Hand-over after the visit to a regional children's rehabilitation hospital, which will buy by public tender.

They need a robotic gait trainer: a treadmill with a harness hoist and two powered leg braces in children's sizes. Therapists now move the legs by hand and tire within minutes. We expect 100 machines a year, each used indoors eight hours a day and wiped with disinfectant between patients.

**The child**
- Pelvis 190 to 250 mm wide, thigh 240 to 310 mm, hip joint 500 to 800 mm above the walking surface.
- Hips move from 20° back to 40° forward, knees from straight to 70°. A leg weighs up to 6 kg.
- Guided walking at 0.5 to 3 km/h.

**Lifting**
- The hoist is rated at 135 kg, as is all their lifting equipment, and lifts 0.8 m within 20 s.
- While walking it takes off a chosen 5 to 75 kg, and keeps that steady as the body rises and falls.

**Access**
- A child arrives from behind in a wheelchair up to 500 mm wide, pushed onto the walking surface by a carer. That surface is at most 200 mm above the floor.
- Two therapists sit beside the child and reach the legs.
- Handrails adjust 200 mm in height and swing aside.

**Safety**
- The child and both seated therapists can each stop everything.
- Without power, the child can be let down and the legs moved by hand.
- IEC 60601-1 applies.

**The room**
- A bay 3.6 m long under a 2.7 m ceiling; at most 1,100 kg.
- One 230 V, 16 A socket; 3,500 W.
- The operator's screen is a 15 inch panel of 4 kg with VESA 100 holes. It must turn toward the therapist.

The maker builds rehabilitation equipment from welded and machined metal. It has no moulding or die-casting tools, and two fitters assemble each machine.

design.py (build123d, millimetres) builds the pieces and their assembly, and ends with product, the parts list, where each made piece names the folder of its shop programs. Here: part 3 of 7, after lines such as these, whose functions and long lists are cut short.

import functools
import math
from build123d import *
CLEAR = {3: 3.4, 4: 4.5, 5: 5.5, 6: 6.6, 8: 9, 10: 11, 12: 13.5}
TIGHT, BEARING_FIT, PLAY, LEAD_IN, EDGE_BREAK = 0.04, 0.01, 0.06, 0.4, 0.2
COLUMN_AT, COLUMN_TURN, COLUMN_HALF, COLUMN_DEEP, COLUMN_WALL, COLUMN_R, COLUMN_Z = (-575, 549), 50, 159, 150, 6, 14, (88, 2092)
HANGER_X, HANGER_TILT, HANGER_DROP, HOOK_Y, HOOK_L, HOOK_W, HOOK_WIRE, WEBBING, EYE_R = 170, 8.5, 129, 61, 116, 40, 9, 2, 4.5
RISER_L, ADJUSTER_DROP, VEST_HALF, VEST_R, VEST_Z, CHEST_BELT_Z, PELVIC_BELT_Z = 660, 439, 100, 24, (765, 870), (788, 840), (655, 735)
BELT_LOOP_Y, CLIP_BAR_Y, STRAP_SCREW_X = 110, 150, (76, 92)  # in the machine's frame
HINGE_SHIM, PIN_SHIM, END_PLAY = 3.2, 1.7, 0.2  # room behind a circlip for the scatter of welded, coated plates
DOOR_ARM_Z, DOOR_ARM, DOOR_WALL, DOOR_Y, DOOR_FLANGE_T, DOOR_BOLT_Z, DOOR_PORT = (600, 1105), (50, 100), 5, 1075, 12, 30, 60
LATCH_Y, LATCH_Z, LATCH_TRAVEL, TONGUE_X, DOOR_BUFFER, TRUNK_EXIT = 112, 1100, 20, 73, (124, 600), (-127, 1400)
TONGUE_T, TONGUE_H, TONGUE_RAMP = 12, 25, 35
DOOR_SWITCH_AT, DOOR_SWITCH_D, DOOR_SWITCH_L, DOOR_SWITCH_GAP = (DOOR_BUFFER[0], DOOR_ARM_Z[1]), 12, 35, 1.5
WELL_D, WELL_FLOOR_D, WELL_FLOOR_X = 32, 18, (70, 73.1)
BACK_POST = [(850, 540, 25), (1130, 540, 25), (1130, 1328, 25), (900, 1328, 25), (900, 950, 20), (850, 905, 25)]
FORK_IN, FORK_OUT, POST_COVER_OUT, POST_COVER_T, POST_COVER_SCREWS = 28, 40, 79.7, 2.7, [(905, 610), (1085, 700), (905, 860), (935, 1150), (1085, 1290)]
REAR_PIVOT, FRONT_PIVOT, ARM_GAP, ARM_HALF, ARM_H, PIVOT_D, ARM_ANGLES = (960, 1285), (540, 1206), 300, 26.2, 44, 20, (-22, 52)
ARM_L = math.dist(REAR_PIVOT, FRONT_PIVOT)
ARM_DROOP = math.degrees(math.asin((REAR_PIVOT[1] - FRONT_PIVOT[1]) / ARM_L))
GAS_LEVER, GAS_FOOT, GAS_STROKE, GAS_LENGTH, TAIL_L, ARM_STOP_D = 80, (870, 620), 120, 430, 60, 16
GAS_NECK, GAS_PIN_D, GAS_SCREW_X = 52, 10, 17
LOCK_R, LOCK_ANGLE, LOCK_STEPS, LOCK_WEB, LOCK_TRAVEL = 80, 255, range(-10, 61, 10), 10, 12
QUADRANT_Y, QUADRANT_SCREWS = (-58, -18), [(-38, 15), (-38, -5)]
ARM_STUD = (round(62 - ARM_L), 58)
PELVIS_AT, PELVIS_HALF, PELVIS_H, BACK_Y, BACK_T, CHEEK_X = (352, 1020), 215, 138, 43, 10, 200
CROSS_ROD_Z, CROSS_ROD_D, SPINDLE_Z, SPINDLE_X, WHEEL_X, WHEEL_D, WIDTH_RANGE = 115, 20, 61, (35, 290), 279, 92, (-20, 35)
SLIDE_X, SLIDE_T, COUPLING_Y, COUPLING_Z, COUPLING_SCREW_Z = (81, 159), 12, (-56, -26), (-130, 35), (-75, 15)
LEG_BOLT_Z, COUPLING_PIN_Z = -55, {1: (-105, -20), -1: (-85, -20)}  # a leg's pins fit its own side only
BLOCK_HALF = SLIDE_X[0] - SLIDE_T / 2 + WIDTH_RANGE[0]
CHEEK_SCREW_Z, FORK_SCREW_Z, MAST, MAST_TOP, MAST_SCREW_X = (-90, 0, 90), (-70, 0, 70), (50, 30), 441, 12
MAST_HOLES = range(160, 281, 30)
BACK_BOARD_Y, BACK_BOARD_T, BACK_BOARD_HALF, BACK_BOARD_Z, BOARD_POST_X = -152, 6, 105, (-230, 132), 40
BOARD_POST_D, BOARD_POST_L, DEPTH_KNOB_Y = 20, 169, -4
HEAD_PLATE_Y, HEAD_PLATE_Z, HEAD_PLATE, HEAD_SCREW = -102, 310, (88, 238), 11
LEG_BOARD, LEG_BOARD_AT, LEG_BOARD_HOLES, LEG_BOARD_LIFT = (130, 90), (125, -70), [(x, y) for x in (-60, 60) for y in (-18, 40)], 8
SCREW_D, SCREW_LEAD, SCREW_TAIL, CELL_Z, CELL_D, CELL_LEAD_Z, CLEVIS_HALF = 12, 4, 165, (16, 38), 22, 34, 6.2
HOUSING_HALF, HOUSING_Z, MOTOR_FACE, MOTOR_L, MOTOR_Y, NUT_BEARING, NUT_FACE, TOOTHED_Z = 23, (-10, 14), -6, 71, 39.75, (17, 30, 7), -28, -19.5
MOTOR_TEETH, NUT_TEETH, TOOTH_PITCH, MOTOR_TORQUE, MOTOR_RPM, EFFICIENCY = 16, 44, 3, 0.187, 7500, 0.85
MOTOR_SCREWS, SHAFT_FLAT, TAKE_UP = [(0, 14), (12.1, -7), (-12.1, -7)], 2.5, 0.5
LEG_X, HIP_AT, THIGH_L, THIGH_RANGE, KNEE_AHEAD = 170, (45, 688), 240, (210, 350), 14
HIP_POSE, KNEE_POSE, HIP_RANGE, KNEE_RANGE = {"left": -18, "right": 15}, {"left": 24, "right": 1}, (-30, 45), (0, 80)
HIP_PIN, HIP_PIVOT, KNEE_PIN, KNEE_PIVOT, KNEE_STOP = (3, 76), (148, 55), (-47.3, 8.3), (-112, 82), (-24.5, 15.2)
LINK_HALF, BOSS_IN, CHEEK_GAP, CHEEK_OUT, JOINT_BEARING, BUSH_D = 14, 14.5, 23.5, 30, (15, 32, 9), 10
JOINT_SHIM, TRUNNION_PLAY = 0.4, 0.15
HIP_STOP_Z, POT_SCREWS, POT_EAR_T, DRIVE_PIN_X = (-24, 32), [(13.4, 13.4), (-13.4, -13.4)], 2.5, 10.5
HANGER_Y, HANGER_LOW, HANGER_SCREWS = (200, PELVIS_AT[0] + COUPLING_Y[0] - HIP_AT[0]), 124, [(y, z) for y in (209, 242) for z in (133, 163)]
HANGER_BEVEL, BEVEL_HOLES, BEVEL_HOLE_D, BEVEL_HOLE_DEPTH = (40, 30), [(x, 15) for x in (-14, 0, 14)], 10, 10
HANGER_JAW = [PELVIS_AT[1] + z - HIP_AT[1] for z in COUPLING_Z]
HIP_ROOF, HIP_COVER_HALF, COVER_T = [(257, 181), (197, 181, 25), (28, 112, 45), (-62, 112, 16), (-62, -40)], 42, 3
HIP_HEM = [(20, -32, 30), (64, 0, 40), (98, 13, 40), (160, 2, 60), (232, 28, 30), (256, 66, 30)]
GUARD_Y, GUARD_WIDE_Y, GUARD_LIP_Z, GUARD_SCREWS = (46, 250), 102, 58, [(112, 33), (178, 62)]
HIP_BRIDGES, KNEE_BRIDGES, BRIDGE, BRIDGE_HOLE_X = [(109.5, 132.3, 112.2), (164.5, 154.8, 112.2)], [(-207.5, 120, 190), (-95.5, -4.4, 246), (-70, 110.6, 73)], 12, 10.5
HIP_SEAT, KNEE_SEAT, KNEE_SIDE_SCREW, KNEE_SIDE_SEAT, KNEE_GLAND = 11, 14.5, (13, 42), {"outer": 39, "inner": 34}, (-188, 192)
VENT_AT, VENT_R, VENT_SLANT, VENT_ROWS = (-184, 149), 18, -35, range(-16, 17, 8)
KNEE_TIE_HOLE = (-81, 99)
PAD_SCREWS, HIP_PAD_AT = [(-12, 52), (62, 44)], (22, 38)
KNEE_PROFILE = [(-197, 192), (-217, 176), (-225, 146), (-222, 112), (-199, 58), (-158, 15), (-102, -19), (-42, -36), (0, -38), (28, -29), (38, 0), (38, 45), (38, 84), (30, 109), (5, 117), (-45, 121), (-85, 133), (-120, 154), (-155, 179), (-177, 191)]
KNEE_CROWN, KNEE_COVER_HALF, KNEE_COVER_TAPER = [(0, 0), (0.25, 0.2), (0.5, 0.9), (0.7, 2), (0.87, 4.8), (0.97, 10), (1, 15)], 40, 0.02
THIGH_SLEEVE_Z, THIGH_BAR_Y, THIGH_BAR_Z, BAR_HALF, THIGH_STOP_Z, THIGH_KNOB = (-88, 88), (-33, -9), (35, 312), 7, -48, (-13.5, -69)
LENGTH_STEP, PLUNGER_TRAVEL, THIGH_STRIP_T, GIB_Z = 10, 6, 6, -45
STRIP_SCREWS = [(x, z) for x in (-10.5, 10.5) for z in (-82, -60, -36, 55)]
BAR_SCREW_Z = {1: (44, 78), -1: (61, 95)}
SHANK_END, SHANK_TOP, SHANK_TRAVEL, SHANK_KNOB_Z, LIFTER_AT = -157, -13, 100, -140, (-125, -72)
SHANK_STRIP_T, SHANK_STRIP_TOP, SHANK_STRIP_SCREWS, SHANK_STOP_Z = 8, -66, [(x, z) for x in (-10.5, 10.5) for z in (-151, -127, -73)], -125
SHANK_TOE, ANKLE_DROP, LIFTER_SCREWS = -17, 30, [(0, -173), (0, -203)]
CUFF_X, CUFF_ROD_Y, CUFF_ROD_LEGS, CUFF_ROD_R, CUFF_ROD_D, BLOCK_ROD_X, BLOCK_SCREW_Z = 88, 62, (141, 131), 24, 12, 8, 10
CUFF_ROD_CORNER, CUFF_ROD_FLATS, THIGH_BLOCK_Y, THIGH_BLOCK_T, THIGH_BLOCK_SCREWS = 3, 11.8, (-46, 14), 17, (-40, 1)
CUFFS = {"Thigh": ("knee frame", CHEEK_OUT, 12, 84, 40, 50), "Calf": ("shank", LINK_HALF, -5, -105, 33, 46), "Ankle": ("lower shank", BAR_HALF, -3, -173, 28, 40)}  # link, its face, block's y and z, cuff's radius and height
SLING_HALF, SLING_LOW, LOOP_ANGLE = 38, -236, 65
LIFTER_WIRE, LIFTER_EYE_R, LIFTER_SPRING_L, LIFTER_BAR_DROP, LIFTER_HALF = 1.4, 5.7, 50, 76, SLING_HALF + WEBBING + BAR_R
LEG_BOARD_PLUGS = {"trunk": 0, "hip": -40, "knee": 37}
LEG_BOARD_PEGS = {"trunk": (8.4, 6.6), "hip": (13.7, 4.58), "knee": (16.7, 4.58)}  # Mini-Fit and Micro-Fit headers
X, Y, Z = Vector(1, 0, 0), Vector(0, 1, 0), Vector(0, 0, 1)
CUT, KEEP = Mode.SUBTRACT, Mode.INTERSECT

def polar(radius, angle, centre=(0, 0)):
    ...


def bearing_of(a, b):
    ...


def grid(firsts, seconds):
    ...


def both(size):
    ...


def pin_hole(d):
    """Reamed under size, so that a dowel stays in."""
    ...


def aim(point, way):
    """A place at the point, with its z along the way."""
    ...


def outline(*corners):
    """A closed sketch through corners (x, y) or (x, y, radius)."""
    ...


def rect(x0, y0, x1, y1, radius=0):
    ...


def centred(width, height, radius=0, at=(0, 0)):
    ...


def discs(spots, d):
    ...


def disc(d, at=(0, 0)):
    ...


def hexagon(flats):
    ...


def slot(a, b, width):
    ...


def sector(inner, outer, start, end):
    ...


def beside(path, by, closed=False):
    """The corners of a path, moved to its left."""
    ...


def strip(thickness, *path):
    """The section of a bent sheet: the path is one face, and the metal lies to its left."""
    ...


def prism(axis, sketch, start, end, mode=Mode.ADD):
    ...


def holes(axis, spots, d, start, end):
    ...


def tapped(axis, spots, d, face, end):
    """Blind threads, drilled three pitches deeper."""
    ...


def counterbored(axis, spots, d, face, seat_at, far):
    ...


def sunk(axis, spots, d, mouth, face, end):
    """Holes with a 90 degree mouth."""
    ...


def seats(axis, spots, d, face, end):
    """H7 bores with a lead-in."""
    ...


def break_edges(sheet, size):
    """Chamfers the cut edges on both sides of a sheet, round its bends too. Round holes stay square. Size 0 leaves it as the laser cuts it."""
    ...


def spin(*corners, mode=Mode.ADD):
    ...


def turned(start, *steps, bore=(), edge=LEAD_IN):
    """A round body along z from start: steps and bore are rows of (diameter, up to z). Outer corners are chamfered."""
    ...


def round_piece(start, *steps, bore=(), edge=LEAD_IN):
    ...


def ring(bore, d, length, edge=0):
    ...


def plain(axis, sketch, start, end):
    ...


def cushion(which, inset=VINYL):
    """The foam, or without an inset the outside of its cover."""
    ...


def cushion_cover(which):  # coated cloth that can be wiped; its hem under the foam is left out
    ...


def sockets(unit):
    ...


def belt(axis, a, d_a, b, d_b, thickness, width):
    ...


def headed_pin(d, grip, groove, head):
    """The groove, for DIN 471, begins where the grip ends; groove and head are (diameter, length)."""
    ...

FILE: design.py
def make_latch_housing():
    with BuildPart() as housing:
        prism("z", centred(36, 36, 2), 0, 1.5)
        holes("z", [(0, 0)], 16, 0, 1.5)
        turned(-15, (16, 0), (22, 14), bore=[(10.1, -12), (13, LATCH_TRAVEL - 9), (10.1, 14)], edge=0)
    return housing.part


def make_latch_bolt():  # its long pin is made to order; the spring in its housing is left out
    with BuildPart() as bolt:
        tip = -COLUMN_HALF - TONGUE_X - TONGUE_T
        spin((0, tip), (5, tip, 3), (5, -12), (6.4, -12), (6.4, -9), (5, -9), (5, 30), (0, 30))
        with Locations((0, 0, 40)):
            Sphere(16)
    return bolt.part


def make_door_switch():
    """It senses the upper arm only while the latch holds the buffer squeezed."""
    return round_piece(-DOOR_SWITCH_L, (DOOR_SWITCH_D, 0))


def make_door_switch_nut():
    with BuildPart() as nut:
        prism("z", hexagon(17), 0, 4)
        holes("z", [(0, 0)], DOOR_SWITCH_D, 0, 4)
    return nut.part


def arm_stops():
    """The two pins that the lower arm's tail meets."""
    reach, lean = math.hypot(TAIL_L, (ARM_H + ARM_STOP_D) / 2), bearing_of((0, 0), (TAIL_L, (ARM_H + ARM_STOP_D) / 2))
    return [polar(reach, -angle + s * lean, (REAR_PIVOT[0], REAR_PIVOT[1] - ARM_GAP)) for angle, s in zip(ARM_ANGLES, both(1))]


def lock_place():
    return polar(LOCK_R, LOCK_ANGLE, REAR_PIVOT)


def door_bolts():
    return [(DOOR_Y, z + up) for z in DOOR_ARM_Z for up in both(DOOR_BOLT_Z)]


def pivots(upper):
    return [upper, (upper[0], upper[1] - ARM_GAP)]


def make_back_post_plate(edge=EDGE_BREAK):
    with BuildPart() as plate:
        prism("x", outline(*BACK_POST), -6, 6)
        holes("x", pivots(REAR_PIVOT), PIVOT_D, -6, 6)
        holes("x", arm_stops(), pin_hole(ARM_STOP_D), -6, 6)
        holes("x", [GAS_FOOT], GAS_PIN_D, -6, 6)
        holes("x", [polar(GAS_LEVER, 180 - ARM_ANGLES[1], pivots(REAR_PIVOT)[1])], GAS_PIN_D + 1, -6, 6)  # the gas spring's eye pin comes out here at the top stop
        holes("x", [(DOOR_Y, DOOR_ARM_Z[1])], 25, -6, 6)
        prism("x", rect(975, 1150, 1082, 1250, 20), -6, 6, CUT)  # hand hole
        holes("x", door_bolts(), CLEAR[12], -6, 6)
        holes("x", POST_COVER_SCREWS, 5, -6, 6)
        holes("x", [lock_place()], 16, -6, 6)  # M16 x 1.5 for the lift lock
        break_edges(plate, edge)
    return plate.part


def make_back_post_spine(edge=EDGE_BREAK):
    with BuildPart() as spine:
        prism("x", strip(3, (990, BACK_POST[0][1]), *BACK_POST[1:3], (1020, BACK_POST[2][1])), -FORK_IN, FORK_IN)
        break_edges(spine, edge)
    return spine.part


def make_back_post_apron(edge=EDGE_BREAK):
    with BuildPart() as apron:
        prism("x", strip(3, (BACK_POST[0][0], 890), BACK_POST[0], (989.8, BACK_POST[0][1])), -FORK_IN, FORK_IN)
        break_edges(apron, edge)
    return apron.part


def make_bolt_sleeve():
    return ring(14, 20, 2 * FORK_IN)


def post_cover_form(s, inset, start, slimmer=0):
    """The cover's outside, or with the wall as inset the tool that forms it."""
    with BuildPart() as form:
        depth = POST_COVER_OUT - inset - start
        grown = (FORK_OUT - start) * math.tan(math.radians(3))
        extrude(Plane.YZ.offset(s * start) * outline(*beside(BACK_POST, inset + slimmer - grown, closed=True)), amount=depth, dir=X * s, taper=3)
        fillet(form.faces().sort_by(Axis.X)[-(s > 0)].edges(), 14 - inset)
        with Locations(*[aim((s * (POST_COVER_OUT - inset), y, z), -X * s) for y, z in POST_COVER_SCREWS]):  # the screws lie in wells
            Cone(*[d / 2 + 0.4 * inset + 3 * slimmer for d in (WELL_D, WELL_FLOOR_D)], POST_COVER_OUT - inset - WELL_FLOOR_X[inset == 0], align=(Align.CENTER, Align.CENTER, Align.MIN), mode=CUT)
    return form.part


def post_cover_tool(s):
    with BuildPart() as tool:
        add(post_cover_form(s, POST_COVER_T, FORK_OUT - 6, 0.2))
        prism("x", rect(BACK_POST[0][0] - 15, BACK_POST[0][1] - 15, BACK_POST[2][0] + 15, BACK_POST[2][1] + 15), s * (FORK_OUT - 6), s * (FORK_OUT - 16))
    return tool.part


def post_cover(s):
    with BuildPart() as cover:
        add(post_cover_form(s, 0, FORK_OUT + 0.6))
        add(post_cover_form(s, POST_COVER_T, FORK_OUT), mode=CUT)
        holes("x", POST_COVER_SCREWS, 6.5, 0, s * POST_COVER_OUT)
        if s < 0:
            holes("x", [lock_place()], 24, 0, -POST_COVER_OUT)
        for z in DOOR_ARM_Z if s < 0 else ():
            prism("x", centred(DOOR_ARM[0] + 4, DOOR_ARM[1] + 4, 9, (DOOR_Y, z)), 0, -POST_COVER_OUT, CUT)
    return cover.part


def make_left_post_cover():
    return post_cover(1)


def make_right_post_cover():
    return post_cover(-1)


# ----- Parallelogram: each arm runs along -y from its rear pivot
def arm_bores():
    for face in both(ARM_HALF):
        seats("x", [(0, 0), (-ARM_L, 0)], PIVOT_D + 3, face, 0)


def make_upper_arm():
    r, end = ARM_H / 2, -ARM_L
    with BuildPart() as arm:
        prism("x", outline((r, -r - 4, 20), (r, r - 3, 17), (end + 30, 84, 12), (end - r - 6, 2, 20), (end + 4, -r - 12, 20), (end + 56, 37, 12)), *both(ARM_HALF))
        prism("x", rect(QUADRANT_Y[0], -ARM_H, QUADRANT_Y[1], ARM_H), -ARM_HALF, LOCK_WEB - ARM_HALF, CUT)
        tapped("x", QUADRANT_SCREWS, 6, LOCK_WEB - ARM_HALF, LOCK_WEB - ARM_HALF + 15)
        tapped("x", [ARM_STUD], 6, ARM_HALF, ARM_HALF - 13)
        arm_bores()
    return arm.part


def make_lock_quadrant():
    """Its tongue is let into the upper arm, and the lift lock's pin enters one of its holes."""
    steps, (front, rear) = [LOCK_ANGLE - ARM_DROOP + step for step in LOCK_STEPS], (QUADRANT_Y[0] + 0.1, QUADRANT_Y[1] - 0.1)
    rim = [(*polar(LOCK_R + 17, angle), radius) for angle, radius in ((steps[0] - 10, 8), (steps[2], 60), (steps[-3], 60), (steps[-1] + 10, 8))]
    with BuildPart() as quadrant:
        prism("x", outline((front, 25, 2), (front, -24, 20), *rim, (20, -32, 20), (rear, -28, 5), (rear, 25, 2)), -ARM_HALF, LOCK_WEB - ARM_HALF)
        holes("x", [polar(LOCK_R, angle) for angle in steps], 8.2, *both(ARM_HALF))
        sunk("x", QUADRANT_SCREWS, CLEAR[6], 13.44, -ARM_HALF, 0)
    return quadrant.part


def make_lock_body():
    return round_piece(-12, (16, 0), (22, 44), bore=[(8.05, 10), (13, 13 + LOCK_TRAVEL), (8.05, 44)], edge=0)


def make_lock_pin():
    return round_piece(-23, (8, 10), (12.8, 13), (8, 44), (18, 58), (32, 70), edge=0.8)


def make_lower_arm():
    r = ARM_H / 2
    with BuildPart() as arm:
        prism("x", outline((TAIL_L + 12, -r, 5), (TAIL_L + 12, r, 5), (-ARM_L - r, r, r), (-ARM_L - r, -r, r)), *both(ARM_HALF))
        prism("z", centred(16, 76, 6.5, (0, -GAS_LEVER)), -r, r, CUT)
        prism("z", rect(-16, 45 - ARM_L, 16, -140, 10), -r, r, CUT)
        holes("x", [(-GAS_LEVER, 0)], GAS_PIN_D, *both(ARM_HALF))
        holes("z", [(GAS_SCREW_X, -GAS_LEVER)], 6, -r, 0)
        arm_bores()
    return arm.part


def make_pivot_pin():
    return headed_pin(PIVOT_D - 0.03, 2 * FORK_OUT + PIN_SHIM, (19, 1.3), (26, 3))


def make_gas_spring():
    """From its eye in the lower arm. It stands rod down, so that its oil lies on the seal, and is at its full length, free of load, when the arms are at their top stop."""
    end = GAS_LENGTH - GAS_STROKE - 24
    with BuildPart() as tube:
        turned(20, (14, GAS_NECK), (28, end), bore=[(0, GAS_NECK + 16), (14.1, end)], edge=1)
        gas_eye(1)
    return tube.part


def make_gas_spring_rod():
    with BuildPart() as rod:
        turned(-GAS_STROKE - 70, (14, -20))
        gas_eye(-1)
    return rod.part


def gas_eye(s):
    prism("x", outline((-6, s * 21), (6, s * 21), (10, s * 4), (10, -s * 10, 10), (-10, -s * 10, 10), (-10, s * 4)), -6, 6)
    holes("x", [(0, 0)], GAS_PIN_D + 0.1, -6, 6)


def make_gas_foot_pin():
    return headed_pin(GAS_PIN_D - 0.03, 2 * FORK_OUT + PIN_SHIM, (9.6, 1.2), (15, 3))


def make_eye_spacer():
    return ring(10.2, 16, FORK_IN - 6.3, LEAD_IN)


# ----- Pelvis frame
def front_pivots():
    return [(y - PELVIS_AT[0], z - PELVIS_AT[1]) for y, z in pivots(FRONT_PIVOT)]


def fork_side_screws():
    (y, top), face = front_pivots()[0], BACK_Y + BACK_T
    return [(y - 22, top + 13), (face + 30, top + 13), (face + 9, top - 6)]


def make_fork_plate(edge=EDGE_BREAK):
    (y, top), (_, low), face = *front_pivots(), BACK_Y + BACK_T
    with BuildPart() as plate:
        prism("x", outline((face, low - 24), (y + 24, low - 24, 22), (y + 24, low + 30, 15), (y - 40, low + 80, 20), (y - 40, top - 80, 20), (y + 24, top - 30, 15), (y + 24, top + 22, 21), (face, top + 22, 3)), -6, 6)
        holes("x", front_pivots(), PIVOT_D, -6, 6)
        holes("x", fork_side_screws(), 5, -6, 6)
        tapped("y", grid([0], FORK_SCREW_Z), 6, face, face + 17)
        break_edges(plate, edge)
    return plate.part


def leg_board_holes():
    return [(s * LEG_BOARD_AT[0] + x, LEG_BOARD_AT[1] + z) for s in both(1) for x, z in LEG_BOARD_HOLES]


def make_pelvis_plate(edge=EDGE_BREAK):
    faces = BACK_Y, BACK_Y + BACK_T
    with BuildPart() as plate:
        prism("y", centred(2 * PELVIS_HALF, 2 * PELVIS_H, 4), *faces)
        for x in both(120):
            prism("y", centred(130, 95, 15, (x, 48)), *faces, CUT)
        holes("y", grid(both((CHEEK_X + PELVIS_HALF) / 2), CHEEK_SCREW_Z) + grid(both(FORK_IN + 6), FORK_SCREW_Z), CLEAR[6], *faces)
        holes("y", grid(both(MAST_SCREW_X), both(CROSS_ROD_Z - 26)), 8, *faces)
        holes("y", leg_board_holes(), 3, *faces)
        break_edges(plate, edge)
    return plate.part


def make_pelvis_cheek(edge=EDGE_BREAK):
    faces = both((PELVIS_HALF - CHEEK_X) / 2)
    with BuildPart() as cheek:
        prism("x", outline((-22, -PELVIS_H, 8), (BACK_Y, -PELVIS_H), (BACK_Y, PELVIS_H), (-22, PELVIS_H, 8)), *faces)
        holes("x", grid([0], both(CROSS_ROD_Z)), CROSS_ROD_D, *faces)
        holes("x", [(0, SPINDLE_Z)], 14, *faces)
        tapped("y", grid([0], CHEEK_SCREW_Z), 6, BACK_Y, BACK_Y - 17)
        for s in both(1):
            holes("z", [(0, 0)], 8, s * PELVIS_H, s * CROSS_ROD_Z)
        break_edges(cheek, edge)
    return cheek.part


def make_ball_knob():
    with BuildPart() as knob:
        turned(0, (8, 40))
        with Locations((0, 0, 48)):
            Sphere(16)
    return knob.part


def make_cross_rod():
    return plain("z", disc(CROSS_ROD_D), -PELVIS_HALF, PELVIS_HALF)


def make_rod_block():
    """It holds a cross rod's middle, stops both carriers, and guides the back board's posts, which slide 20 mm either way for the pelvis's depth."""
    back = BACK_Y - MAST[1]
    with BuildPart() as block:
        prism("y", rect(-BLOCK_HALF, -45, BLOCK_HALF, 18), -18, back)
        holes("x", [(0, 0)], CROSS_ROD_D + 0.2, *both(BLOCK_HALF))
        counterbored("y", grid(both(MAST_SCREW_X), [-26]), 8, -18, -8, back)
        seats("y", grid(both(BOARD_POST_X), [-26]), BOARD_POST_D + 0.1, -18, back)
        holes("z", grid(both(BOARD_POST_X), [DEPTH_KNOB_Y]), 6, -45, -26)
    return block.part


def make_mast():
    width, depth = MAST
    with BuildPart() as mast:
        prism("z", centred(width, depth), -PELVIS_H, MAST_TOP)
        prism("z", centred(width - 8, depth - 8), -PELVIS_H, MAST_TOP, CUT)
        holes("y", grid(both(MAST_SCREW_X), both(CROSS_ROD_Z - 26)), CLEAR[8], -depth, depth)
        holes("y", [(0, HEAD_PLATE_Z)], 25, -depth, depth)
        holes("x", [(0, HEAD_PLATE_Z)], 9, 0, width)
        holes("x", grid([0], MAST_HOLES), 4, 0, width)
    return mast.part


def make_mast_plug():
    with BuildPart() as plug:
        prism("z", centred(MAST[0] - 8 + PLAY, MAST[1] - 8 + PLAY, 1), -14, 0)
        prism("z", centred(*MAST, 2), 0, 4)
    return plug.part


def make_head_bar():
    with BuildPart() as bar:
        turned(-165, (24.9, -10), (42, 0))
        holes("z", grid(both(HEAD_SCREW), both(HEAD_SCREW)), 4, -10, 0)
    return bar.part


def make_head_plate(edge=EDGE_BREAK):
    with BuildPart() as plate:
        prism("z", centred(*HEAD_PLATE, 14, (0, -6)), 0, BACK_BOARD_T)
        sunk("z", grid(both(HEAD_SCREW), both(HEAD_SCREW)), CLEAR[4], 9, BACK_BOARD_T, 0)
        break_edges(plate, edge)
    return plate.part

def board_posts():
    return grid(both(BOARD_POST_X), both(CROSS_ROD_Z - 26))


def make_board_post():
    with BuildPart() as post:
        prism("z", disc(BOARD_POST_D), -BOARD_POST_L, 0)
        tapped("z", [(0, 0)], 6, 0, -13.5)
    return post.part


def make_back_board(edge=EDGE_BREAK):
    with BuildPart() as board:
        prism("y", rect(-BACK_BOARD_HALF, BACK_BOARD_Z[0], BACK_BOARD_HALF, BACK_BOARD_Z[1], 14), BACK_BOARD_Y, BACK_BOARD_Y + BACK_BOARD_T)
        sunk("y", board_posts(), CLEAR[6], 13.5, BACK_BOARD_Y, BACK_BOARD_Y + BACK_BOARD_T)
        holes("y", [(s * x, CHEST_BELT_Z[1] - PELVIS_AT[1]) for s, x in grid(both(1), STRAP_SCREW_X)], 4, BACK_BOARD_Y, BACK_BOARD_Y + BACK_BOARD_T)
        break_edges(board, edge)
    return board.part


def make_pelvis_cushion():
    return cushion("pelvis")


def make_pelvis_cushion_cover():
    return cushion_cover("pelvis")


def make_back_cushion():
    return cushion("back")


def make_back_cushion_cover():
    return cushion_cover("back")


def make_slide_plate():
    faces = both(SLIDE_T / 2)
    with BuildPart() as plate:
        prism("x", centred(-2 * COUPLING_Y[1], 2 * CROSS_ROD_Z + 52, 16), *faces)
        seats("x", grid([0], both(CROSS_ROD_Z)), 34, *faces)
        seats("x", [(0, SPINDLE_Z)], 24, *faces)
        tapped("y", grid([0], COUPLING_SCREW_Z), 6, COUPLING_Y[1], COUPLING_Y[1] + 15)
    return plate.part


def make_slide_tube():
    half = (SLIDE_X[1] - SLIDE_X[0] + SLIDE_T) / 2
    return round_piece(-half, (34 + TIGHT, SLIDE_T - half), (42, half - SLIDE_T), (34 + TIGHT, half), bore=[(23, 20 - half), (21, half - 20), (23, half)])


def make_spindle_nut():
    return round_piece(-SLIDE_T, (24 + TIGHT, 0), (32, 14), bore=[(16, 14)])


def make_width_spindle():
    with BuildPart() as spindle:
        turned(SPINDLE_X[0], (16, CHEEK_X - 12), (13, CHEEK_X - 6), (20, CHEEK_X - 0.1), (12 - TIGHT, SPINDLE_X[1]))
        holes("x", [(0, WHEEL_X - 15)], pin_hole(4), -6, 6)
    return spindle.part


def make_crank_wheel():
    with BuildPart() as wheel:
        rim = WHEEL_D / 2
        spin((6, -21), (13, -21), (13, -10), (rim - 10, -4), (rim - 10, -10, 2), (rim, -10, 5), (rim, 12, 5), (rim - 10, 12, 2), (rim - 10, 4), (13, 0), (13, 11), (6, 11))
        for start in (20, 200):
            prism("z", sector(15, rim - 11, start, start + 140), -12, 12, CUT)
        prism("z", disc(9, (rim - 6, 0)), 8, 32)
        prism("z", disc(16, (rim - 6, 0)), 32, 72)
        holes("x", [(0, -15)], 4, -13, 13)
    return wheel.part


def coupling(s):
    with BuildPart() as block:
        prism("y", rect(s * (SLIDE_X[0] - SLIDE_T / 2 - 3), COUPLING_Z[0], s * (LEG_X + CHEEK_GAP), COUPLING_Z[1], 3), *COUPLING_Y)
        prism("y", centred(44, 115, 12, (s * 117, -47)), *COUPLING_Y, CUT)
        counterbored("y", grid([s * x for x in SLIDE_X], COUPLING_SCREW_Z), 6, COUPLING_Y[0], COUPLING_Y[0] + 7, COUPLING_Y[1])
        sunk("y", grid([s * LEG_X], COUPLING_PIN_Z[s]), 10.2, 14, *COUPLING_Y)
        holes("y", [(s * LEG_X, LEG_BOLT_Z)], 8, *COUPLING_Y)
        tapped("z", [(s * LEG_X, sum(COUPLING_Y) / 2)], 8, COUPLING_Z[1], COUPLING_Z[1] - 15)
    return block.part


def make_left_coupling():
    return coupling(1)


def make_right_coupling():
    return coupling(-1)


def make_leg_board():
    with BuildPart() as board:
        prism("z", centred(*LEG_BOARD), 0, 1.6)
        holes("z", LEG_BOARD_HOLES, 3.2, 0, 1.6)
        for name, (apart, back) in LEG_BOARD_PEGS.items():
            holes("z", [(LEG_BOARD_PLUGS[name] + x, back - LEG_BOARD[1] / 2) for x in both(apart / 2)], 3, 0, 1.6)
    return board.part


def make_board_cover():
    """Drawn over the board; it is open below for the plugs."""
    width, height = LEG_BOARD
    with BuildPart() as cover:
        prism("z", centred(width + 10, height + 10, 5), -LEG_BOARD_LIFT + 0.5, 23.6)
        prism("z", rect(-width / 2 - 3, -height, width / 2 + 3, height / 2 + 3, 3), -LEG_BOARD_LIFT, 21.6, CUT)
        holes("z", LEG_BOARD_HOLES, CLEAR[3], 20, 24)
        for x in range(-40, 41, 10):
            prism("z", slot((x, 5), (x, 35), 3), 20, 24, CUT)
    return cover.part


# ----- Linear drive
def motor_screws():
    return [(x, MOTOR_Y + y) for x, y in MOTOR_SCREWS]


def make_nut_housing():
    """The motor slides in slots to tension the toothed belt."""
    half, (low, high), width = HOUSING_HALF, HOUSING_Z, NUT_BEARING[2]
    with BuildPart() as housing:
        prism("z", outline((-half, -19, 8), (half, -19, 8), (half, MOTOR_Y + 20, 20), (-half, MOTOR_Y + 20, 20)), low, high)
        prism("z", rect(-half, 19, half, MOTOR_Y + 20), MOTOR_FACE, high, CUT)
        holes("z", [(0, 0)], 26, low, -width)
        holes("z", [(0, 0)], NUT_BEARING[1], width - 2, -width)
        holes("z", [(0, 0)], 31, high, width - 2)
        holes("z", [(0, 0)], 32, high, width - 0.4)  # M32 x 1 for the guide tube
        for (x, y), across in [((0, MOTOR_Y), 15), *grid(motor_screws(), [CLEAR[3]])]:
            prism("z", slot((x, y - TAKE_UP), (x, y + TAKE_UP), across), low, MOTOR_FACE, CUT)
        seats("x", [(0, 0)], 8, *both(half))
    return housing.part


def make_trunnion():
    return round_piece(-7.6, (8 + TIGHT, 0), (11.4, CHEEK_GAP - HOUSING_HALF - TRUNNION_PLAY), (8 - TIGHT, 6.5), edge=0.3)


def make_nut_sleeve():
    return round_piece(NUT_FACE, (26 - BEARING_FIT, -13), (29, -11), (20.5, -NUT_BEARING[2]), (NUT_BEARING[0], 14), bore=[(20, NUT_FACE + 10), (19, NUT_FACE + 13), (SCREW_D + 1, 14)], edge=0.3)


def make_guide_tube():
    return round_piece(NUT_BEARING[2], (32, 15), (30, 17), (34, 21), (16, 78), bore=[(26, 17), (SCREW_D + 1, 78)], edge=0.3)


def tip_diameter(teeth):
    return teeth * TOOTH_PITCH / math.pi - 0.76


def make_toothed_pulley(teeth, bore, flange):
    with BuildPart() as pulley:
        prism("z", disc(tip_diameter(teeth)), -5.5, 5.5)
        holes("z", [polar(tip_diameter(teeth) / 2 - 0.3, 360 * i / teeth) for i in range(teeth)], 1.8, -5.5, 5.5)
        for s in both(1):
            prism("z", disc(flange), s * 5.5, s * 6.5)
        holes("z", [(0, 0)], bore, -6.5, 6.5)
        holes("x", [(0, 0)], 3, 0, tip_diameter(teeth))
    return pulley.part


def make_drive_rotor():
    with BuildPart() as shaft:
        turned(-22, (6, 60))
        prism("z", rect(SHAFT_FLAT, -3, 3, 3), -22, -8, CUT)
    return shaft.part


def make_toothed_belt():  # its teeth are left out
    return belt("z", (0, 0), tip_diameter(NUT_TEETH), (0, MOTOR_Y), tip_diameter(MOTOR_TEETH), 1.2, 9)


def make_drive_motor():
    with BuildPart() as motor:
        turned(-2, (15 - TIGHT, 0), (40, MOTOR_L), (28, MOTOR_L + 11), bore=[(6.1, 60), (0, MOTOR_L + 11)])
        holes("z", MOTOR_SCREWS, 3, 0, 6)
        sockets("Drive motor")
    return motor.part


def make_ball_screw():
    return round_piece(CELL_Z[1] - 9, (8, CELL_Z[1]), (SCREW_D, SCREW_TAIL))


def make_force_transducer():
    return round_piece(CELL_Z[0], (CELL_D, CELL_Z[1]), bore=[(8, CELL_Z[0] + 10.5), (4, CELL_Z[1] - 10), (8, CELL_Z[1])])


def make_rod_end():
    with BuildPart() as end:
        top = CELL_Z[0]
        spin((0, -9), (5, -9), (9, -5), (9, top), (3.2, top), (3.2, top + 1.6), (4, top + 1.6), (4, top + 9.2), (3.4, top + 9.8), (0, top + 9.8))
        for s in both(1):
            prism("x", rect(-10, -10, 10, top), s * 6, s * 10, CUT)
        holes("x", [(0, 0)], BUSH_D, -6, 6)
    return end.part


# ----- Hip
def make_leg_hanger():
    """Its upper jaw lands on the coupling first; both jaws have a lead-in."""
    (front, back), (low, high), half = HANGER_Y, HANGER_JAW, CHEEK_GAP
    jaw, (run, rise) = back + COUPLING_Y[1] - COUPLING_Y[0] - 1, HANGER_BEVEL
    bevel = Plane(origin=(0, front, high + 18 - rise), x_dir=X, z_dir=(0, -rise, run))
    with BuildPart() as hanger:
        prism("x", outline((front, HANGER_LOW), (back, HANGER_LOW), (back, low - 15, 6.5), (jaw - 10, low - 15, 3), (jaw - 10, low - 3.2), (jaw - 15, low - 0.2), (jaw - 5, high), (jaw, high + 3), (jaw, high + 18, 4), (front + run, high + 18, 8), (front, high + 18 - rise, 8)), -half, half)
        prism("x", rect(back, low - 0.2, jaw, high), -half, half, CUT)
        for z in (low + 6.3, high - 6.5):  # corner reliefs
            prism("x", slot((back, z), (jaw, z), 13), -half, half, CUT)
        for face in both(half):
            tapped("x", HANGER_SCREWS, 8, face, 0.36 * face)
            holes("x", grid([front + 24], (high - 32, high - 54)), 14, face, 0.9 * face)
        extrude(bevel * discs(BEVEL_HOLES, BEVEL_HOLE_D), amount=-BEVEL_HOLE_DEPTH, mode=CUT)  # drilled square to the bevel
        holes("z", [(0, back + 15)], CLEAR[8], high, high + 18)
        seats("y", [(0, low + z - COUPLING_Z[0]) for z in sorted({*COUPLING_PIN_Z[1], *COUPLING_PIN_Z[-1]})], pin_hole(10), back, back - 26)
        holes("y", [(0, low + LEG_BOLT_Z - COUPLING_Z[0])], CLEAR[8], front, back)
    return hanger.part


def cheek_seats(s, pivot, bridges):
    """Both kinds of cheek carry a joint bearing, a potentiometer, a trunnion bush and bridges: two at the hip, three at the knee."""
    prism("x", disc(40), s * BOSS_IN, s * CHEEK_GAP)
    seats("x", [(0, 0)], JOINT_BEARING[1] - BEARING_FIT, s * BOSS_IN, s * (BOSS_IN + JOINT_BEARING[2]))
    holes("x", [(0, 0)], 24, s * BOSS_IN, s * CHEEK_OUT)
    seats("x", [pivot], BUSH_D, s * CHEEK_GAP, s * CHEEK_OUT)
    tapped("x", POT_SCREWS, 3, s * CHEEK_OUT, s * (CHEEK_OUT - 4.6))
    holes("x", [at[:2] for at in bridges], CLEAR[4], s * CHEEK_GAP, s * CHEEK_OUT)


def hip_stops():
    """The thigh's back meets these pins one degree past each end of its range."""
    return [polar(math.hypot(LINK_HALF + 5, z), bearing_of((0, 0), (LINK_HALF + 5, z)) - end + past) for z, end, past in zip(HIP_STOP_Z, HIP_RANGE, both(1))]


def hip_cheek(s):
    faces = s * CHEEK_GAP, s * CHEEK_OUT
    with BuildPart() as cheek:
        prism("x", outline((-22, -22, 12), (27, -24, 14), (70, 14, 30), (166, 35, 22), (HANGER_Y[1], 120, 6), (HANGER_Y[1], 173, 4), (194, 173, 20), (102, 135.5, 6), (60, 64, 25), (10, 64, 8), (4, 84, 5), (-22, 84, 6)), *faces)
        prism("x", outline((68, 36, 6), (122, 44, 6), (122, 116, 6), (108, 116, 6)), *faces, CUT)
        prism("x", outline((146, 82, 6), (184, 82, 6), (192, 144, 6), (146, 126, 6)), *faces, CUT)
        cheek_seats(s, HIP_PIVOT, HIP_BRIDGES)
        holes("x", HANGER_SCREWS, CLEAR[8], *faces)
        holes("x", hip_stops(), pin_hole(10), *faces)
        holes("x", PAD_SCREWS, 5, *faces)
        holes("x", GUARD_SCREWS, 4, *faces)
        holes("x", [(-10, 74)], 8, *faces)  # for a cable tie
    return cheek.part


def make_hip_cheek_a():
    return hip_cheek(1)


def make_hip_cheek_b():
    return hip_cheek(-1)


def make_bridge():
    """It sets the cheeks' distance: both ends are milled in one set-up, to 0.02."""
    with BuildPart() as bridge:
        prism("x", centred(BRIDGE, BRIDGE), *both(CHEEK_GAP))
        holes("z", grid((0, *both(BRIDGE_HOLE_X)), [0]), 5, *both(BRIDGE / 2))
        for s in both(1):
            tapped("x", [(0, 0)], 4, s * CHEEK_GAP, s * (CHEEK_GAP - 6.6))
    return bridge.part


def bridge_place(at):
    return Pos(0, *at[:2]) * Rot(at[2] - 90, 0, 0)


def cover_boss(place, foot, seat_at):
    """A pad under a cover's wall, with a spot face and a hole for an M5 screw."""
    for d, start, end, mode in ((14, foot, seat_at - 0.3, Mode.ADD), (11.5, seat_at, seat_at + 6, CUT), (CLEAR[5], foot - 1, seat_at + 1, CUT)):
        extrude(place * Pos(0, 0, start) * disc(d), amount=end - start, mode=mode)


def hip_hood(inset):
    roof = beside(HIP_ROOF, inset)
    with BuildPart() as hood:
        prism("x", outline(*roof, (roof[0][0], roof[-1][1])), *both(HIP_COVER_HALF - inset))
        sides = hood.edges().group_by(Axis.X)
        fillet([e for e in sides[0] + sides[-1] if e.center().Y < roof[0][0] - 1 and e.center().Z > roof[-1][1] + 1], 12 - inset)
    return hood.part


@functools.cache
def make_left_hip_cover():
    with BuildPart() as cover:
        add(hip_hood(0))
        add(hip_hood(COVER_T), mode=CUT)
        prism("x", outline((-63, 190), (-63, -26, 30), *HIP_HEM, (256, 190)), -50, 50, KEEP)
        prism("x", rect(-44, -50, 100, 93, 8), -50, -CHEEK_OUT + 1, CUT)
        prism("y", rect(-CHEEK_OUT - 2, -50, CHEEK_OUT + 4, 93, 6), -70, -40, CUT)
        prism("z", rect(-CHEEK_GAP - 0.7, HANGER_Y[0] - 0.7, CHEEK_GAP + 0.7, 260), 150, 190, CUT)
        for at in HIP_BRIDGES:
            cover_boss(bridge_place(at), BRIDGE / 2, HIP_SEAT)
    return cover.part


def other_hand(piece):
    with BuildPart() as twin:
        mirror(piece, Plane.YZ)
    return twin.part


def make_right_hip_cover():
    return other_hand(make_left_hip_cover())


def make_hip_guard():
    """The hip cover's floor. It is screwed to both cheeks, and shuts belt, pulleys and ball nut in from below."""
    half, (front, rear), ((y0, z0), (y1, z1)) = HIP_COVER_HALF - COVER_T - 0.5, GUARD_Y, GUARD_SCREWS
    hem, edge = [HIP_HEM[0][:2], *HIP_HEM[1:-1], HIP_HEM[-1][:2]], [(CHEEK_GAP - 0.5, front, 3), (CHEEK_GAP - 0.5, GUARD_WIDE_Y, 3), (half, GUARD_WIDE_Y, 3), (half, rear, 3)]
    with BuildPart() as guard:
        prism("x", strip(COVER_T, *hem), *both(half + 1))
        prism("z", outline(*edge, *[(-x, y, r) for x, y, r in edge[::-1]]), -40, GUARD_LIP_Z, KEEP)
        for s in both(1):
            prism("x", outline((GUARD_WIDE_Y + 2, hem[2][1]), (hem[3][0], hem[3][1] + 1.5, hem[3][2]), (y1 + 22, 18), (y1 + 8, z1 + 12, 8), (GUARD_WIDE_Y + 2, z0 + 6, 5)), s * CHEEK_OUT, s * (CHEEK_OUT + COVER_T))
        holes("x", GUARD_SCREWS, CLEAR[4], *both(half))
    return guard.part


def make_pad_plate():
    with BuildPart() as plate:
        prism("x", outline((-34, -14, 25), (60, -14, 35), (92, 30, 20), (92, 90, 10), (-42, 90, 8)), -5, 5)
        holes("x", PAD_SCREWS, CLEAR[5], -5, 5)
    return plate.part


def make_hip_pad():
    return cushion("hip")


def make_hip_pad_cover():
    return cushion_cover("hip")


def make_joint_axle():
    """Tight in its link, and k5 in the bearings."""
    middle, journal = ((JOINT_BEARING[0] + over) / 2 for over in (TIGHT, BEARING_FIT))
    half = [(middle, LINK_HALF - 1), (journal, LINK_HALF), (journal, CHEEK_GAP - LEAD_IN), (journal - LEAD_IN, CHEEK_GAP), (3 + LEAD_IN, CHEEK_GAP), (3, CHEEK_GAP - LEAD_IN)]
    with BuildPart() as axle:
        spin(*half, *[(r, -z) for r, z in half[::-1]])
        holes("x", [(0, DRIVE_PIN_X)], 3, -8, 8)
    return axle.part


def make_potentiometer():
    ears = grid(both(math.hypot(*POT_SCREWS[0])), [0])
    with BuildPart() as case:
        turned(25, (24 - PLAY, CHEEK_OUT), (26, 35), bore=[(6.1, 33), (0, 35)], edge=0.3)
        for x, _ in ears:
            prism("z", slot((x / 2, 0), (x, 0), 8), CHEEK_OUT, CHEEK_OUT + POT_EAR_T)
        holes("z", ears, CLEAR[3], CHEEK_OUT, CHEEK_OUT + POT_EAR_T)
    return case.part


def make_potentiometer_shaft():
    with BuildPart() as shaft:
        turned(7, (6 - TIGHT, 33))
        prism("z", centred(8, 3 - TIGHT), 7, DRIVE_PIN_X + 2.5, CUT)
    return shaft.part


# ----- Thigh and knee
def make_upper_thigh():
    (low, high), (front, floor) = THIGH_SLEEVE_Z, THIGH_BAR_Y
    with BuildPart() as thigh:
        prism("x", outline((front, low), (8, low, 3), (LINK_HALF, -36, 20), (LINK_HALF, 40, 8), (8, 56, 8), (15, 69, 10), (15, high, 12), (front, high)), *both(LINK_HALF))
        prism("z", rect(-BAR_HALF - 0.1, front, BAR_HALF + 0.1, floor + 0.1), low, high, CUT)
        prism("z", rect(-CLEVIS_HALF, floor, CLEVIS_HALF, 20), 53, high, CUT)
        seats("x", [(0, 0)], JOINT_BEARING[0], *both(LINK_HALF))
        seats("x", [HIP_PIN], pin_hole(8), *both(LINK_HALF))
        holes("x", [(sum(THIGH_BAR_Y) / 2, THIGH_STOP_Z)], pin_hole(5), LINK_HALF, 0)
        holes("x", [THIGH_KNOB], 8, *both(LINK_HALF))  # M8 x 1 for the plunger
        tapped("y", STRIP_SCREWS, 4, front, front + 11.5)
    return thigh.part


def make_thigh_strip(edge=EDGE_BREAK):
    """It shuts the sleeve; its set screw takes up the bar's play."""
    faces = THIGH_BAR_Y[0] - THIGH_STRIP_T, THIGH_BAR_Y[0]
    with BuildPart() as lid:
        prism("y", rect(-LINK_HALF, THIGH_SLEEVE_Z[0], LINK_HALF, THIGH_SLEEVE_Z[1]), *faces)
        sunk("y", STRIP_SCREWS, CLEAR[4], 5.2, *faces)
        holes("y", [(0, GIB_Z)], 6, *faces)
        break_edges(lid, edge)
    return lid.part


def make_thigh_bar():
    front, back = (y + KNEE_AHEAD for y in THIGH_BAR_Y)
    middle = (front + back) / 2
    with BuildPart() as bar:
        prism("x", rect(front + 0.05, THIGH_BAR_Z[0], back, THIGH_BAR_Z[1], 2), *both(BAR_HALF))
        prism("x", slot(*[(middle, length + THIGH_STOP_Z + by) for length, by in zip(THIGH_RANGE, both(0.5))], 6), BAR_HALF, BAR_HALF - 3.5, CUT)
        holes("x", grid([middle], BAR_SCREW_Z[1] + BAR_SCREW_Z[-1]), 6, *both(BAR_HALF))
        holes("x", grid([middle], range(115, 150, 10)), 5, *both(BAR_HALF))
        holes("x", [(THIGH_KNOB[0] + KNEE_AHEAD, THIGH_KNOB[1] + length) for length in range(THIGH_RANGE[0], THIGH_RANGE[1] + 1, LENGTH_STEP)], 4.2, *both(BAR_HALF))
    return bar.part


def bar_screws(s):
    return grid([sum(THIGH_BAR_Y) / 2 + KNEE_AHEAD], BAR_SCREW_Z[s])


def block_screws(cuff):
    _, _, y, z, _, _ = CUFFS[cuff]
    return [(y, z + up) for up in both(BLOCK_SCREW_Z)]


def knee_cheek(s):
    faces = s * CHEEK_GAP, s * CHEEK_OUT
    with BuildPart() as cheek:
        prism("x", outline((22, -22, 20), (-50, -20, 40), (-98.5, -9, 8), (-150, 25, 30), (-196, 80, 30), (-214, 124, 5), (-198, 128, 5), (-130, 112, 30), (-76, 118, 8), (-40, 106, 20), (22, 106, 14)), *faces)
        prism("x", outline((-38, 8, 8), (-92, 12, 8), (-112, 46, 8), (-70, 90, 8), (-38, 90, 8)), *faces, CUT)
        prism("x", outline((-140, 44, 6), (-186, 100, 6), (-134, 96, 6)), *faces, CUT)
        prism("x", rect(-19, 34, 5, 104, 4), s * BAR_HALF, s * CHEEK_GAP)
        cheek_seats(s, KNEE_PIVOT, KNEE_BRIDGES)
        counterbored("x", bar_screws(s), 6, s * CHEEK_OUT, s * 19, s * BAR_HALF)
        holes("x", [KNEE_STOP], pin_hole(8), *faces)
        holes("x", [KNEE_SIDE_SCREW], 5, *faces)
        holes("x", [KNEE_TIE_HOLE], 7, *faces)
        holes("x", [(y + by, z) for y, z in block_screws("Thigh") for by in THIGH_BLOCK_SCREWS], 4, *faces)
    return cheek.part


def make_knee_cheek_a():
    return knee_cheek(1)


def make_knee_cheek_b():
    return knee_cheek(-1)


def knee_form(wall, taper):
    """Half of the knee cover, on +x: its side view, drawn in toward the flat of its side."""
    sections = []
    for share, inset in KNEE_CROWN:
        across = lambda y: share * (KNEE_COVER_HALF - wall - taper * (y - KNEE_PROFILE[2][0]))
        points = [Vector(across(y), y, z) for y, z, _ in beside(KNEE_PROFILE, inset + wall * (1 - share ** 8), closed=True)]
        steps = [0]
        for a, b in zip(KNEE_PROFILE, KNEE_PROFILE[1:] + KNEE_PROFILE[:1]):
            steps.append(steps[-1] + math.dist(a, b))
        sections.append(Wire([Edge.make_spline(points, periodic=True, parameters=steps)]))
    return Solid.make_loft(sections)


@functools.cache
def knee_shell(which):
    taper, (_, _, block_y, rod_z, _, _) = KNEE_COVER_TAPER * (which == "inner"), CUFFS["Thigh"]
    with BuildPart() as shell:
        add(knee_form(0, taper))
        if which == "outer":
            with BuildPart() as ridge:
                prism("x", outline((-132, rod_z - 14, 12), (-58, rod_z - 14, 30), (-36, rod_z - 22, 30), (35, rod_z - 22, 9), (35, rod_z + 20, 9), (-36, rod_z + 20, 30), (-58, rod_z + 14, 30), (-132, rod_z + 14, 12)), 26, 49.5)
                fillet(ridge.edges().group_by(Axis.X)[-1], 6)
        add(knee_form(COVER_T, taper), mode=CUT)
        if which == "outer":
            prism("y", rect(CHEEK_OUT - 9, rod_z - 7, CHEEK_OUT + BLOCK_ROD_X + 7, rod_z + 7, 4), -124, 40, CUT)
            prism("x", rect(block_y + THIGH_BLOCK_Y[0] - 0.5, rod_z - 15.5, block_y + THIGH_BLOCK_Y[1] + 0.5, rod_z + 15.5, 3), 28, CHEEK_OUT + THIGH_BLOCK_T + 0.5, CUT)
            holes("x", [(block_y, rod_z)], 11.5, 28, 50)
        else:
            for by in VENT_ROWS:
                middle, half = polar(by, VENT_SLANT + 90, VENT_AT), math.sqrt(VENT_R ** 2 - by ** 2)
                prism("x", slot(*[polar(end, VENT_SLANT, middle) for end in both(half)], 2.5), 24, 42, CUT)
        for at in KNEE_BRIDGES:
            cover_boss(Pos(BRIDGE_HOLE_X, 0, 0) * bridge_place(at), BRIDGE / 2, KNEE_SEAT)
        cover_boss(aim((0, *KNEE_SIDE_SCREW), X), CHEEK_OUT, KNEE_SIDE_SEAT[which])
        prism("z", rect(-9, -21, 9, 7, 2), 105, 130, CUT)
        prism("x", outline((-68, -45), (45, -45), (45, 18), (-68, 18)), -1, LINK_HALF + 1.5, CUT)
        holes("z", [(0, KNEE_GLAND[0])], 15, KNEE_GLAND[1] - 12, KNEE_GLAND[1] + 5)
    return shell.part


def make_left_outer_knee_shell():
    return knee_shell("outer")


def make_right_outer_knee_shell():
    return other_hand(knee_shell("outer"))


def make_left_inner_knee_shell():
    return other_hand(knee_shell("inner"))


def make_right_inner_knee_shell():
    return knee_shell("inner")


# ----- Shank, cuffs and foot lifter
def make_upper_shank():
    """The knee's stop pin meets its lever in extension, and its heel two degrees past full flexion."""
    half, towards = LINK_HALF, bearing_of((0, 0), KNEE_STOP) - KNEE_RANGE[1] - 2
    heel = [(*polar(reach, towards, polar(4, towards - 90)), radius) for reach, radius in ((32.5, 1), (20.3, 6.5))]
    with BuildPart() as shank:
        prism("x", outline((half, SHANK_END), (half, -28, 20), (17, -10, 20), (28, 18, 4), *heel, (-14, 17, 12), (-30, 6, 6.5), (-46, 21.5, 10), (-60, 15, 10), (-59, -3, 10), (-half, -24, 12), (-half, SHANK_END + 5, 3)), -half, half)
        prism("z", rect(-CLEVIS_HALF, -65, CLEVIS_HALF, -31), -25, 25, CUT)
        prism("y", rect(-BAR_HALF - 0.1, SHANK_END - 10, BAR_HALF + 0.1, SHANK_TOP + 1, 4.5), 1.9, 18, CUT)
        seats("x", [(0, 0)], JOINT_BEARING[0], half, -half)
        seats("x", [KNEE_PIN], pin_hole(8), half, -half)
        for face in both(half):
            tapped("x", block_screws("Calf"), 4, face, face * 3 / 7)
        tapped("y", SHANK_STRIP_SCREWS, 4, half, half - 10)
        holes("y", [(0, SHANK_STOP_Z)], pin_hole(5), 2, -half)
    return shank.part


def make_shank_strip():
    faces = LINK_HALF + SHANK_STRIP_T, LINK_HALF
    with BuildPart() as lid:
        prism("y", rect(-LINK_HALF, SHANK_END, LINK_HALF, SHANK_STRIP_TOP), *faces)
        sunk("y", SHANK_STRIP_SCREWS, CLEAR[4], 5.2, *faces)
        holes("y", [(0, SHANK_KNOB_Z)], 8, *faces)  # M8 x 1 for the plunger
    return lid.part


def make_lower_shank():
    """A second pair of holes sets the ankle cuff 30 lower, for 130 in all."""
    screws = [(y, z - drop) for y, z in block_screws("Ankle") for drop in (0, ANKLE_DROP)]
    low, step = screws[-1][1] - 7, SHANK_END - 2
    with BuildPart() as bar:
        prism("x", outline((2, SHANK_TOP), (2, step, 4.5), (SHANK_TOE, step, 3), (SHANK_TOE, low, 5), (LINK_HALF, low, 5), (LINK_HALF, SHANK_TOP)), *both(BAR_HALF))
        fillet(bar.edges().filter_by(Axis.Y).group_by(Axis.Z)[-1], 3)
        prism("y", slot((0, SHANK_STOP_Z + 0.5), (0, SHANK_STOP_Z + SHANK_TRAVEL - 0.5), 6), 2, 4.5, CUT)
        holes("y", grid([0], range(SHANK_KNOB_Z, SHANK_KNOB_Z + SHANK_TRAVEL + 1, LENGTH_STEP)), 4.2, LINK_HALF, LINK_HALF - 5)
        holes("x", screws, 4, *both(BAR_HALF))
        tapped("y", LIFTER_SCREWS, 5, SHANK_TOE, SHANK_TOE + 12)
    return bar.part


def rod_section(play=0, at=(0, 0)):
    """The cuff rods have four flats, so that neither they nor the cuffs can turn."""
    return centred(CUFF_ROD_D + play, CUFF_ROD_D + play, CUFF_ROD_CORNER, at)


def make_cuff_block():
    with BuildPart() as block:
        prism("x", centred(28, 30, 3), 0, 22)
        prism("y", rod_section(at=(BLOCK_ROD_X, 0)), -14, 14, CUT)
        counterbored("x", grid([0], both(BLOCK_SCREW_Z)), 4, 22, 14, 0)
        holes("x", [(0, 0)], 6, BLOCK_ROD_X, 22)
    return block.part


def make_thigh_block():
    """It lies under the knee shell; its length and four screws take the hip's torque."""
    with BuildPart() as block:
        prism("x", rect(THIGH_BLOCK_Y[0], -15, THIGH_BLOCK_Y[1], 15, 3), 0, THIGH_BLOCK_T)
        prism("x", disc(10.6), THIGH_BLOCK_T, 22)
        prism("y", rod_section(at=(BLOCK_ROD_X, 0)), *THIGH_BLOCK_Y, CUT)
        counterbored("x", grid(THIGH_BLOCK_SCREWS, both(BLOCK_SCREW_Z)), 4, THIGH_BLOCK_T, 13.5, 0)
        holes("x", [(0, 0)], 6, BLOCK_ROD_X, 22)
    return block.part


def make_cuff_rod():
    """It runs back along y, and turns toward -x behind the leg. The four flats that slide in the block are ground after bending, for 0.2 of play."""
    start = CUFF_ROD_Y - CUFF_ROD_R - CUFF_ROD_LEGS[0]
    with BuildPart() as rod:
        with BuildLine():
            FilletPolyline((0, start), (0, CUFF_ROD_Y), (-CUFF_ROD_R - CUFF_ROD_LEGS[1], CUFF_ROD_Y), radius=CUFF_ROD_R)
        with BuildSketch(Plane.XZ.offset(-start)):
            RectangleRounded(CUFF_ROD_D, CUFF_ROD_D, CUFF_ROD_CORNER)
        sweep()
        with BuildSketch(Plane.XZ.offset(-start)):
            Rectangle(2 * CUFF_ROD_D, 2 * CUFF_ROD_D)
            Rectangle(CUFF_ROD_FLATS, CUFF_ROD_FLATS, mode=CUT)
        extrude(amount=-CUFF_ROD_LEGS[0], mode=CUT)
    return rod.part


def loop_holes(d):
    for s in both(1):
        extrude(Rot(0, 0, s * LOOP_ANGLE) * (Plane.XZ * disc(d)), amount=60, mode=CUT)


def cuff_shell(cuff):
    radius, height = CUFFS[cuff][4:]
    with BuildPart() as shell:
        prism("z", sector(radius + 5, radius + 8, -35, 215), *both(height / 2))
        prism("x", rect(radius, -12, CUFF_ROD_Y + 15, 12, 5), -13, 13)
        holes("z", [(0, 0)], 2 * radius + 10, *both(height / 2))
        prism("x", rod_section(0.3, (CUFF_ROD_Y, 0)), -13, 13, CUT)
        holes("y", [(0, 0)], 8, CUFF_ROD_Y, CUFF_ROD_Y + 15)
        loop_holes(5.4)
    return shell.part


def cuff_liner(cuff):
    radius, height = CUFFS[cuff][4:]
    return plain("z", sector(radius, radius + 5, -86, 266), *both(height / 2 + 4))


def cuff_strap(cuff):
    radius, height = CUFFS[cuff][4:]
    with BuildPart() as strap:
        prism("z", sector(radius + 8, radius + 8 + WEBBING, 125, 415), *both(height / 2 - 3))
        loop_holes(CLEAR[4])
    return strap.part


def make_thigh_cuff():
    return cuff_shell("Thigh")


def make_calf_cuff():
    return cuff_shell("Calf")


def make_ankle_cuff():
    return cuff_shell("Ankle")


def make_thigh_liner():
    return cuff_liner("Thigh")


def make_calf_liner():
    return cuff_liner("Calf")


def make_ankle_liner():
    return cuff_liner("Ankle")


def make_thigh_strap():
    return cuff_strap("Thigh")


def make_calf_strap():
    return cuff_strap("Calf")


def make_ankle_strap():
    return cuff_strap("Ankle")


def make_strap_loop():
    with BuildPart() as loop:
        prism("z", centred(16, 42, 6, (-15, 0)), 0, 3)
        prism("z", centred(10, 36, 3, (-15, 0)), 0, 3, CUT)
        prism("z", rect(-9, -6, 6, 6, 3), 0, 3)
        holes("z", [(0, 0)], CLEAR[4], 0, 3)
    return loop.part


def make_lifter_arm(edge=EDGE_BREAK):
    """It stands on the lower shank, so that the foot lifter follows the shank's length."""
    (y, z), front, low = LIFTER_AT, SHANK_TOE - 10, LIFTER_SCREWS[1][1] - 7
    with BuildPart() as arm:
        prism("x", outline((front, z - 12, 8), (front, low, 3), (SHANK_TOE, low), (SHANK_TOE, z + 13, 3), (y - 10, z + 9, 5), (y - 10, z - 9, 5)), -8, 8)
        seats("x", [LIFTER_AT], 10, 8, -8)
        holes("y", LIFTER_SCREWS, CLEAR[5], front, SHANK_TOE)
        break_edges(arm, edge)
    return arm.part


def make_lifter_rod():
    inner, outer = (CUFF_X - by for by in both(LIFTER_HALF + 2))
    return round_piece(-8, (10 + TIGHT, 8), (14, inner), (10, outer), (14, outer + 4))
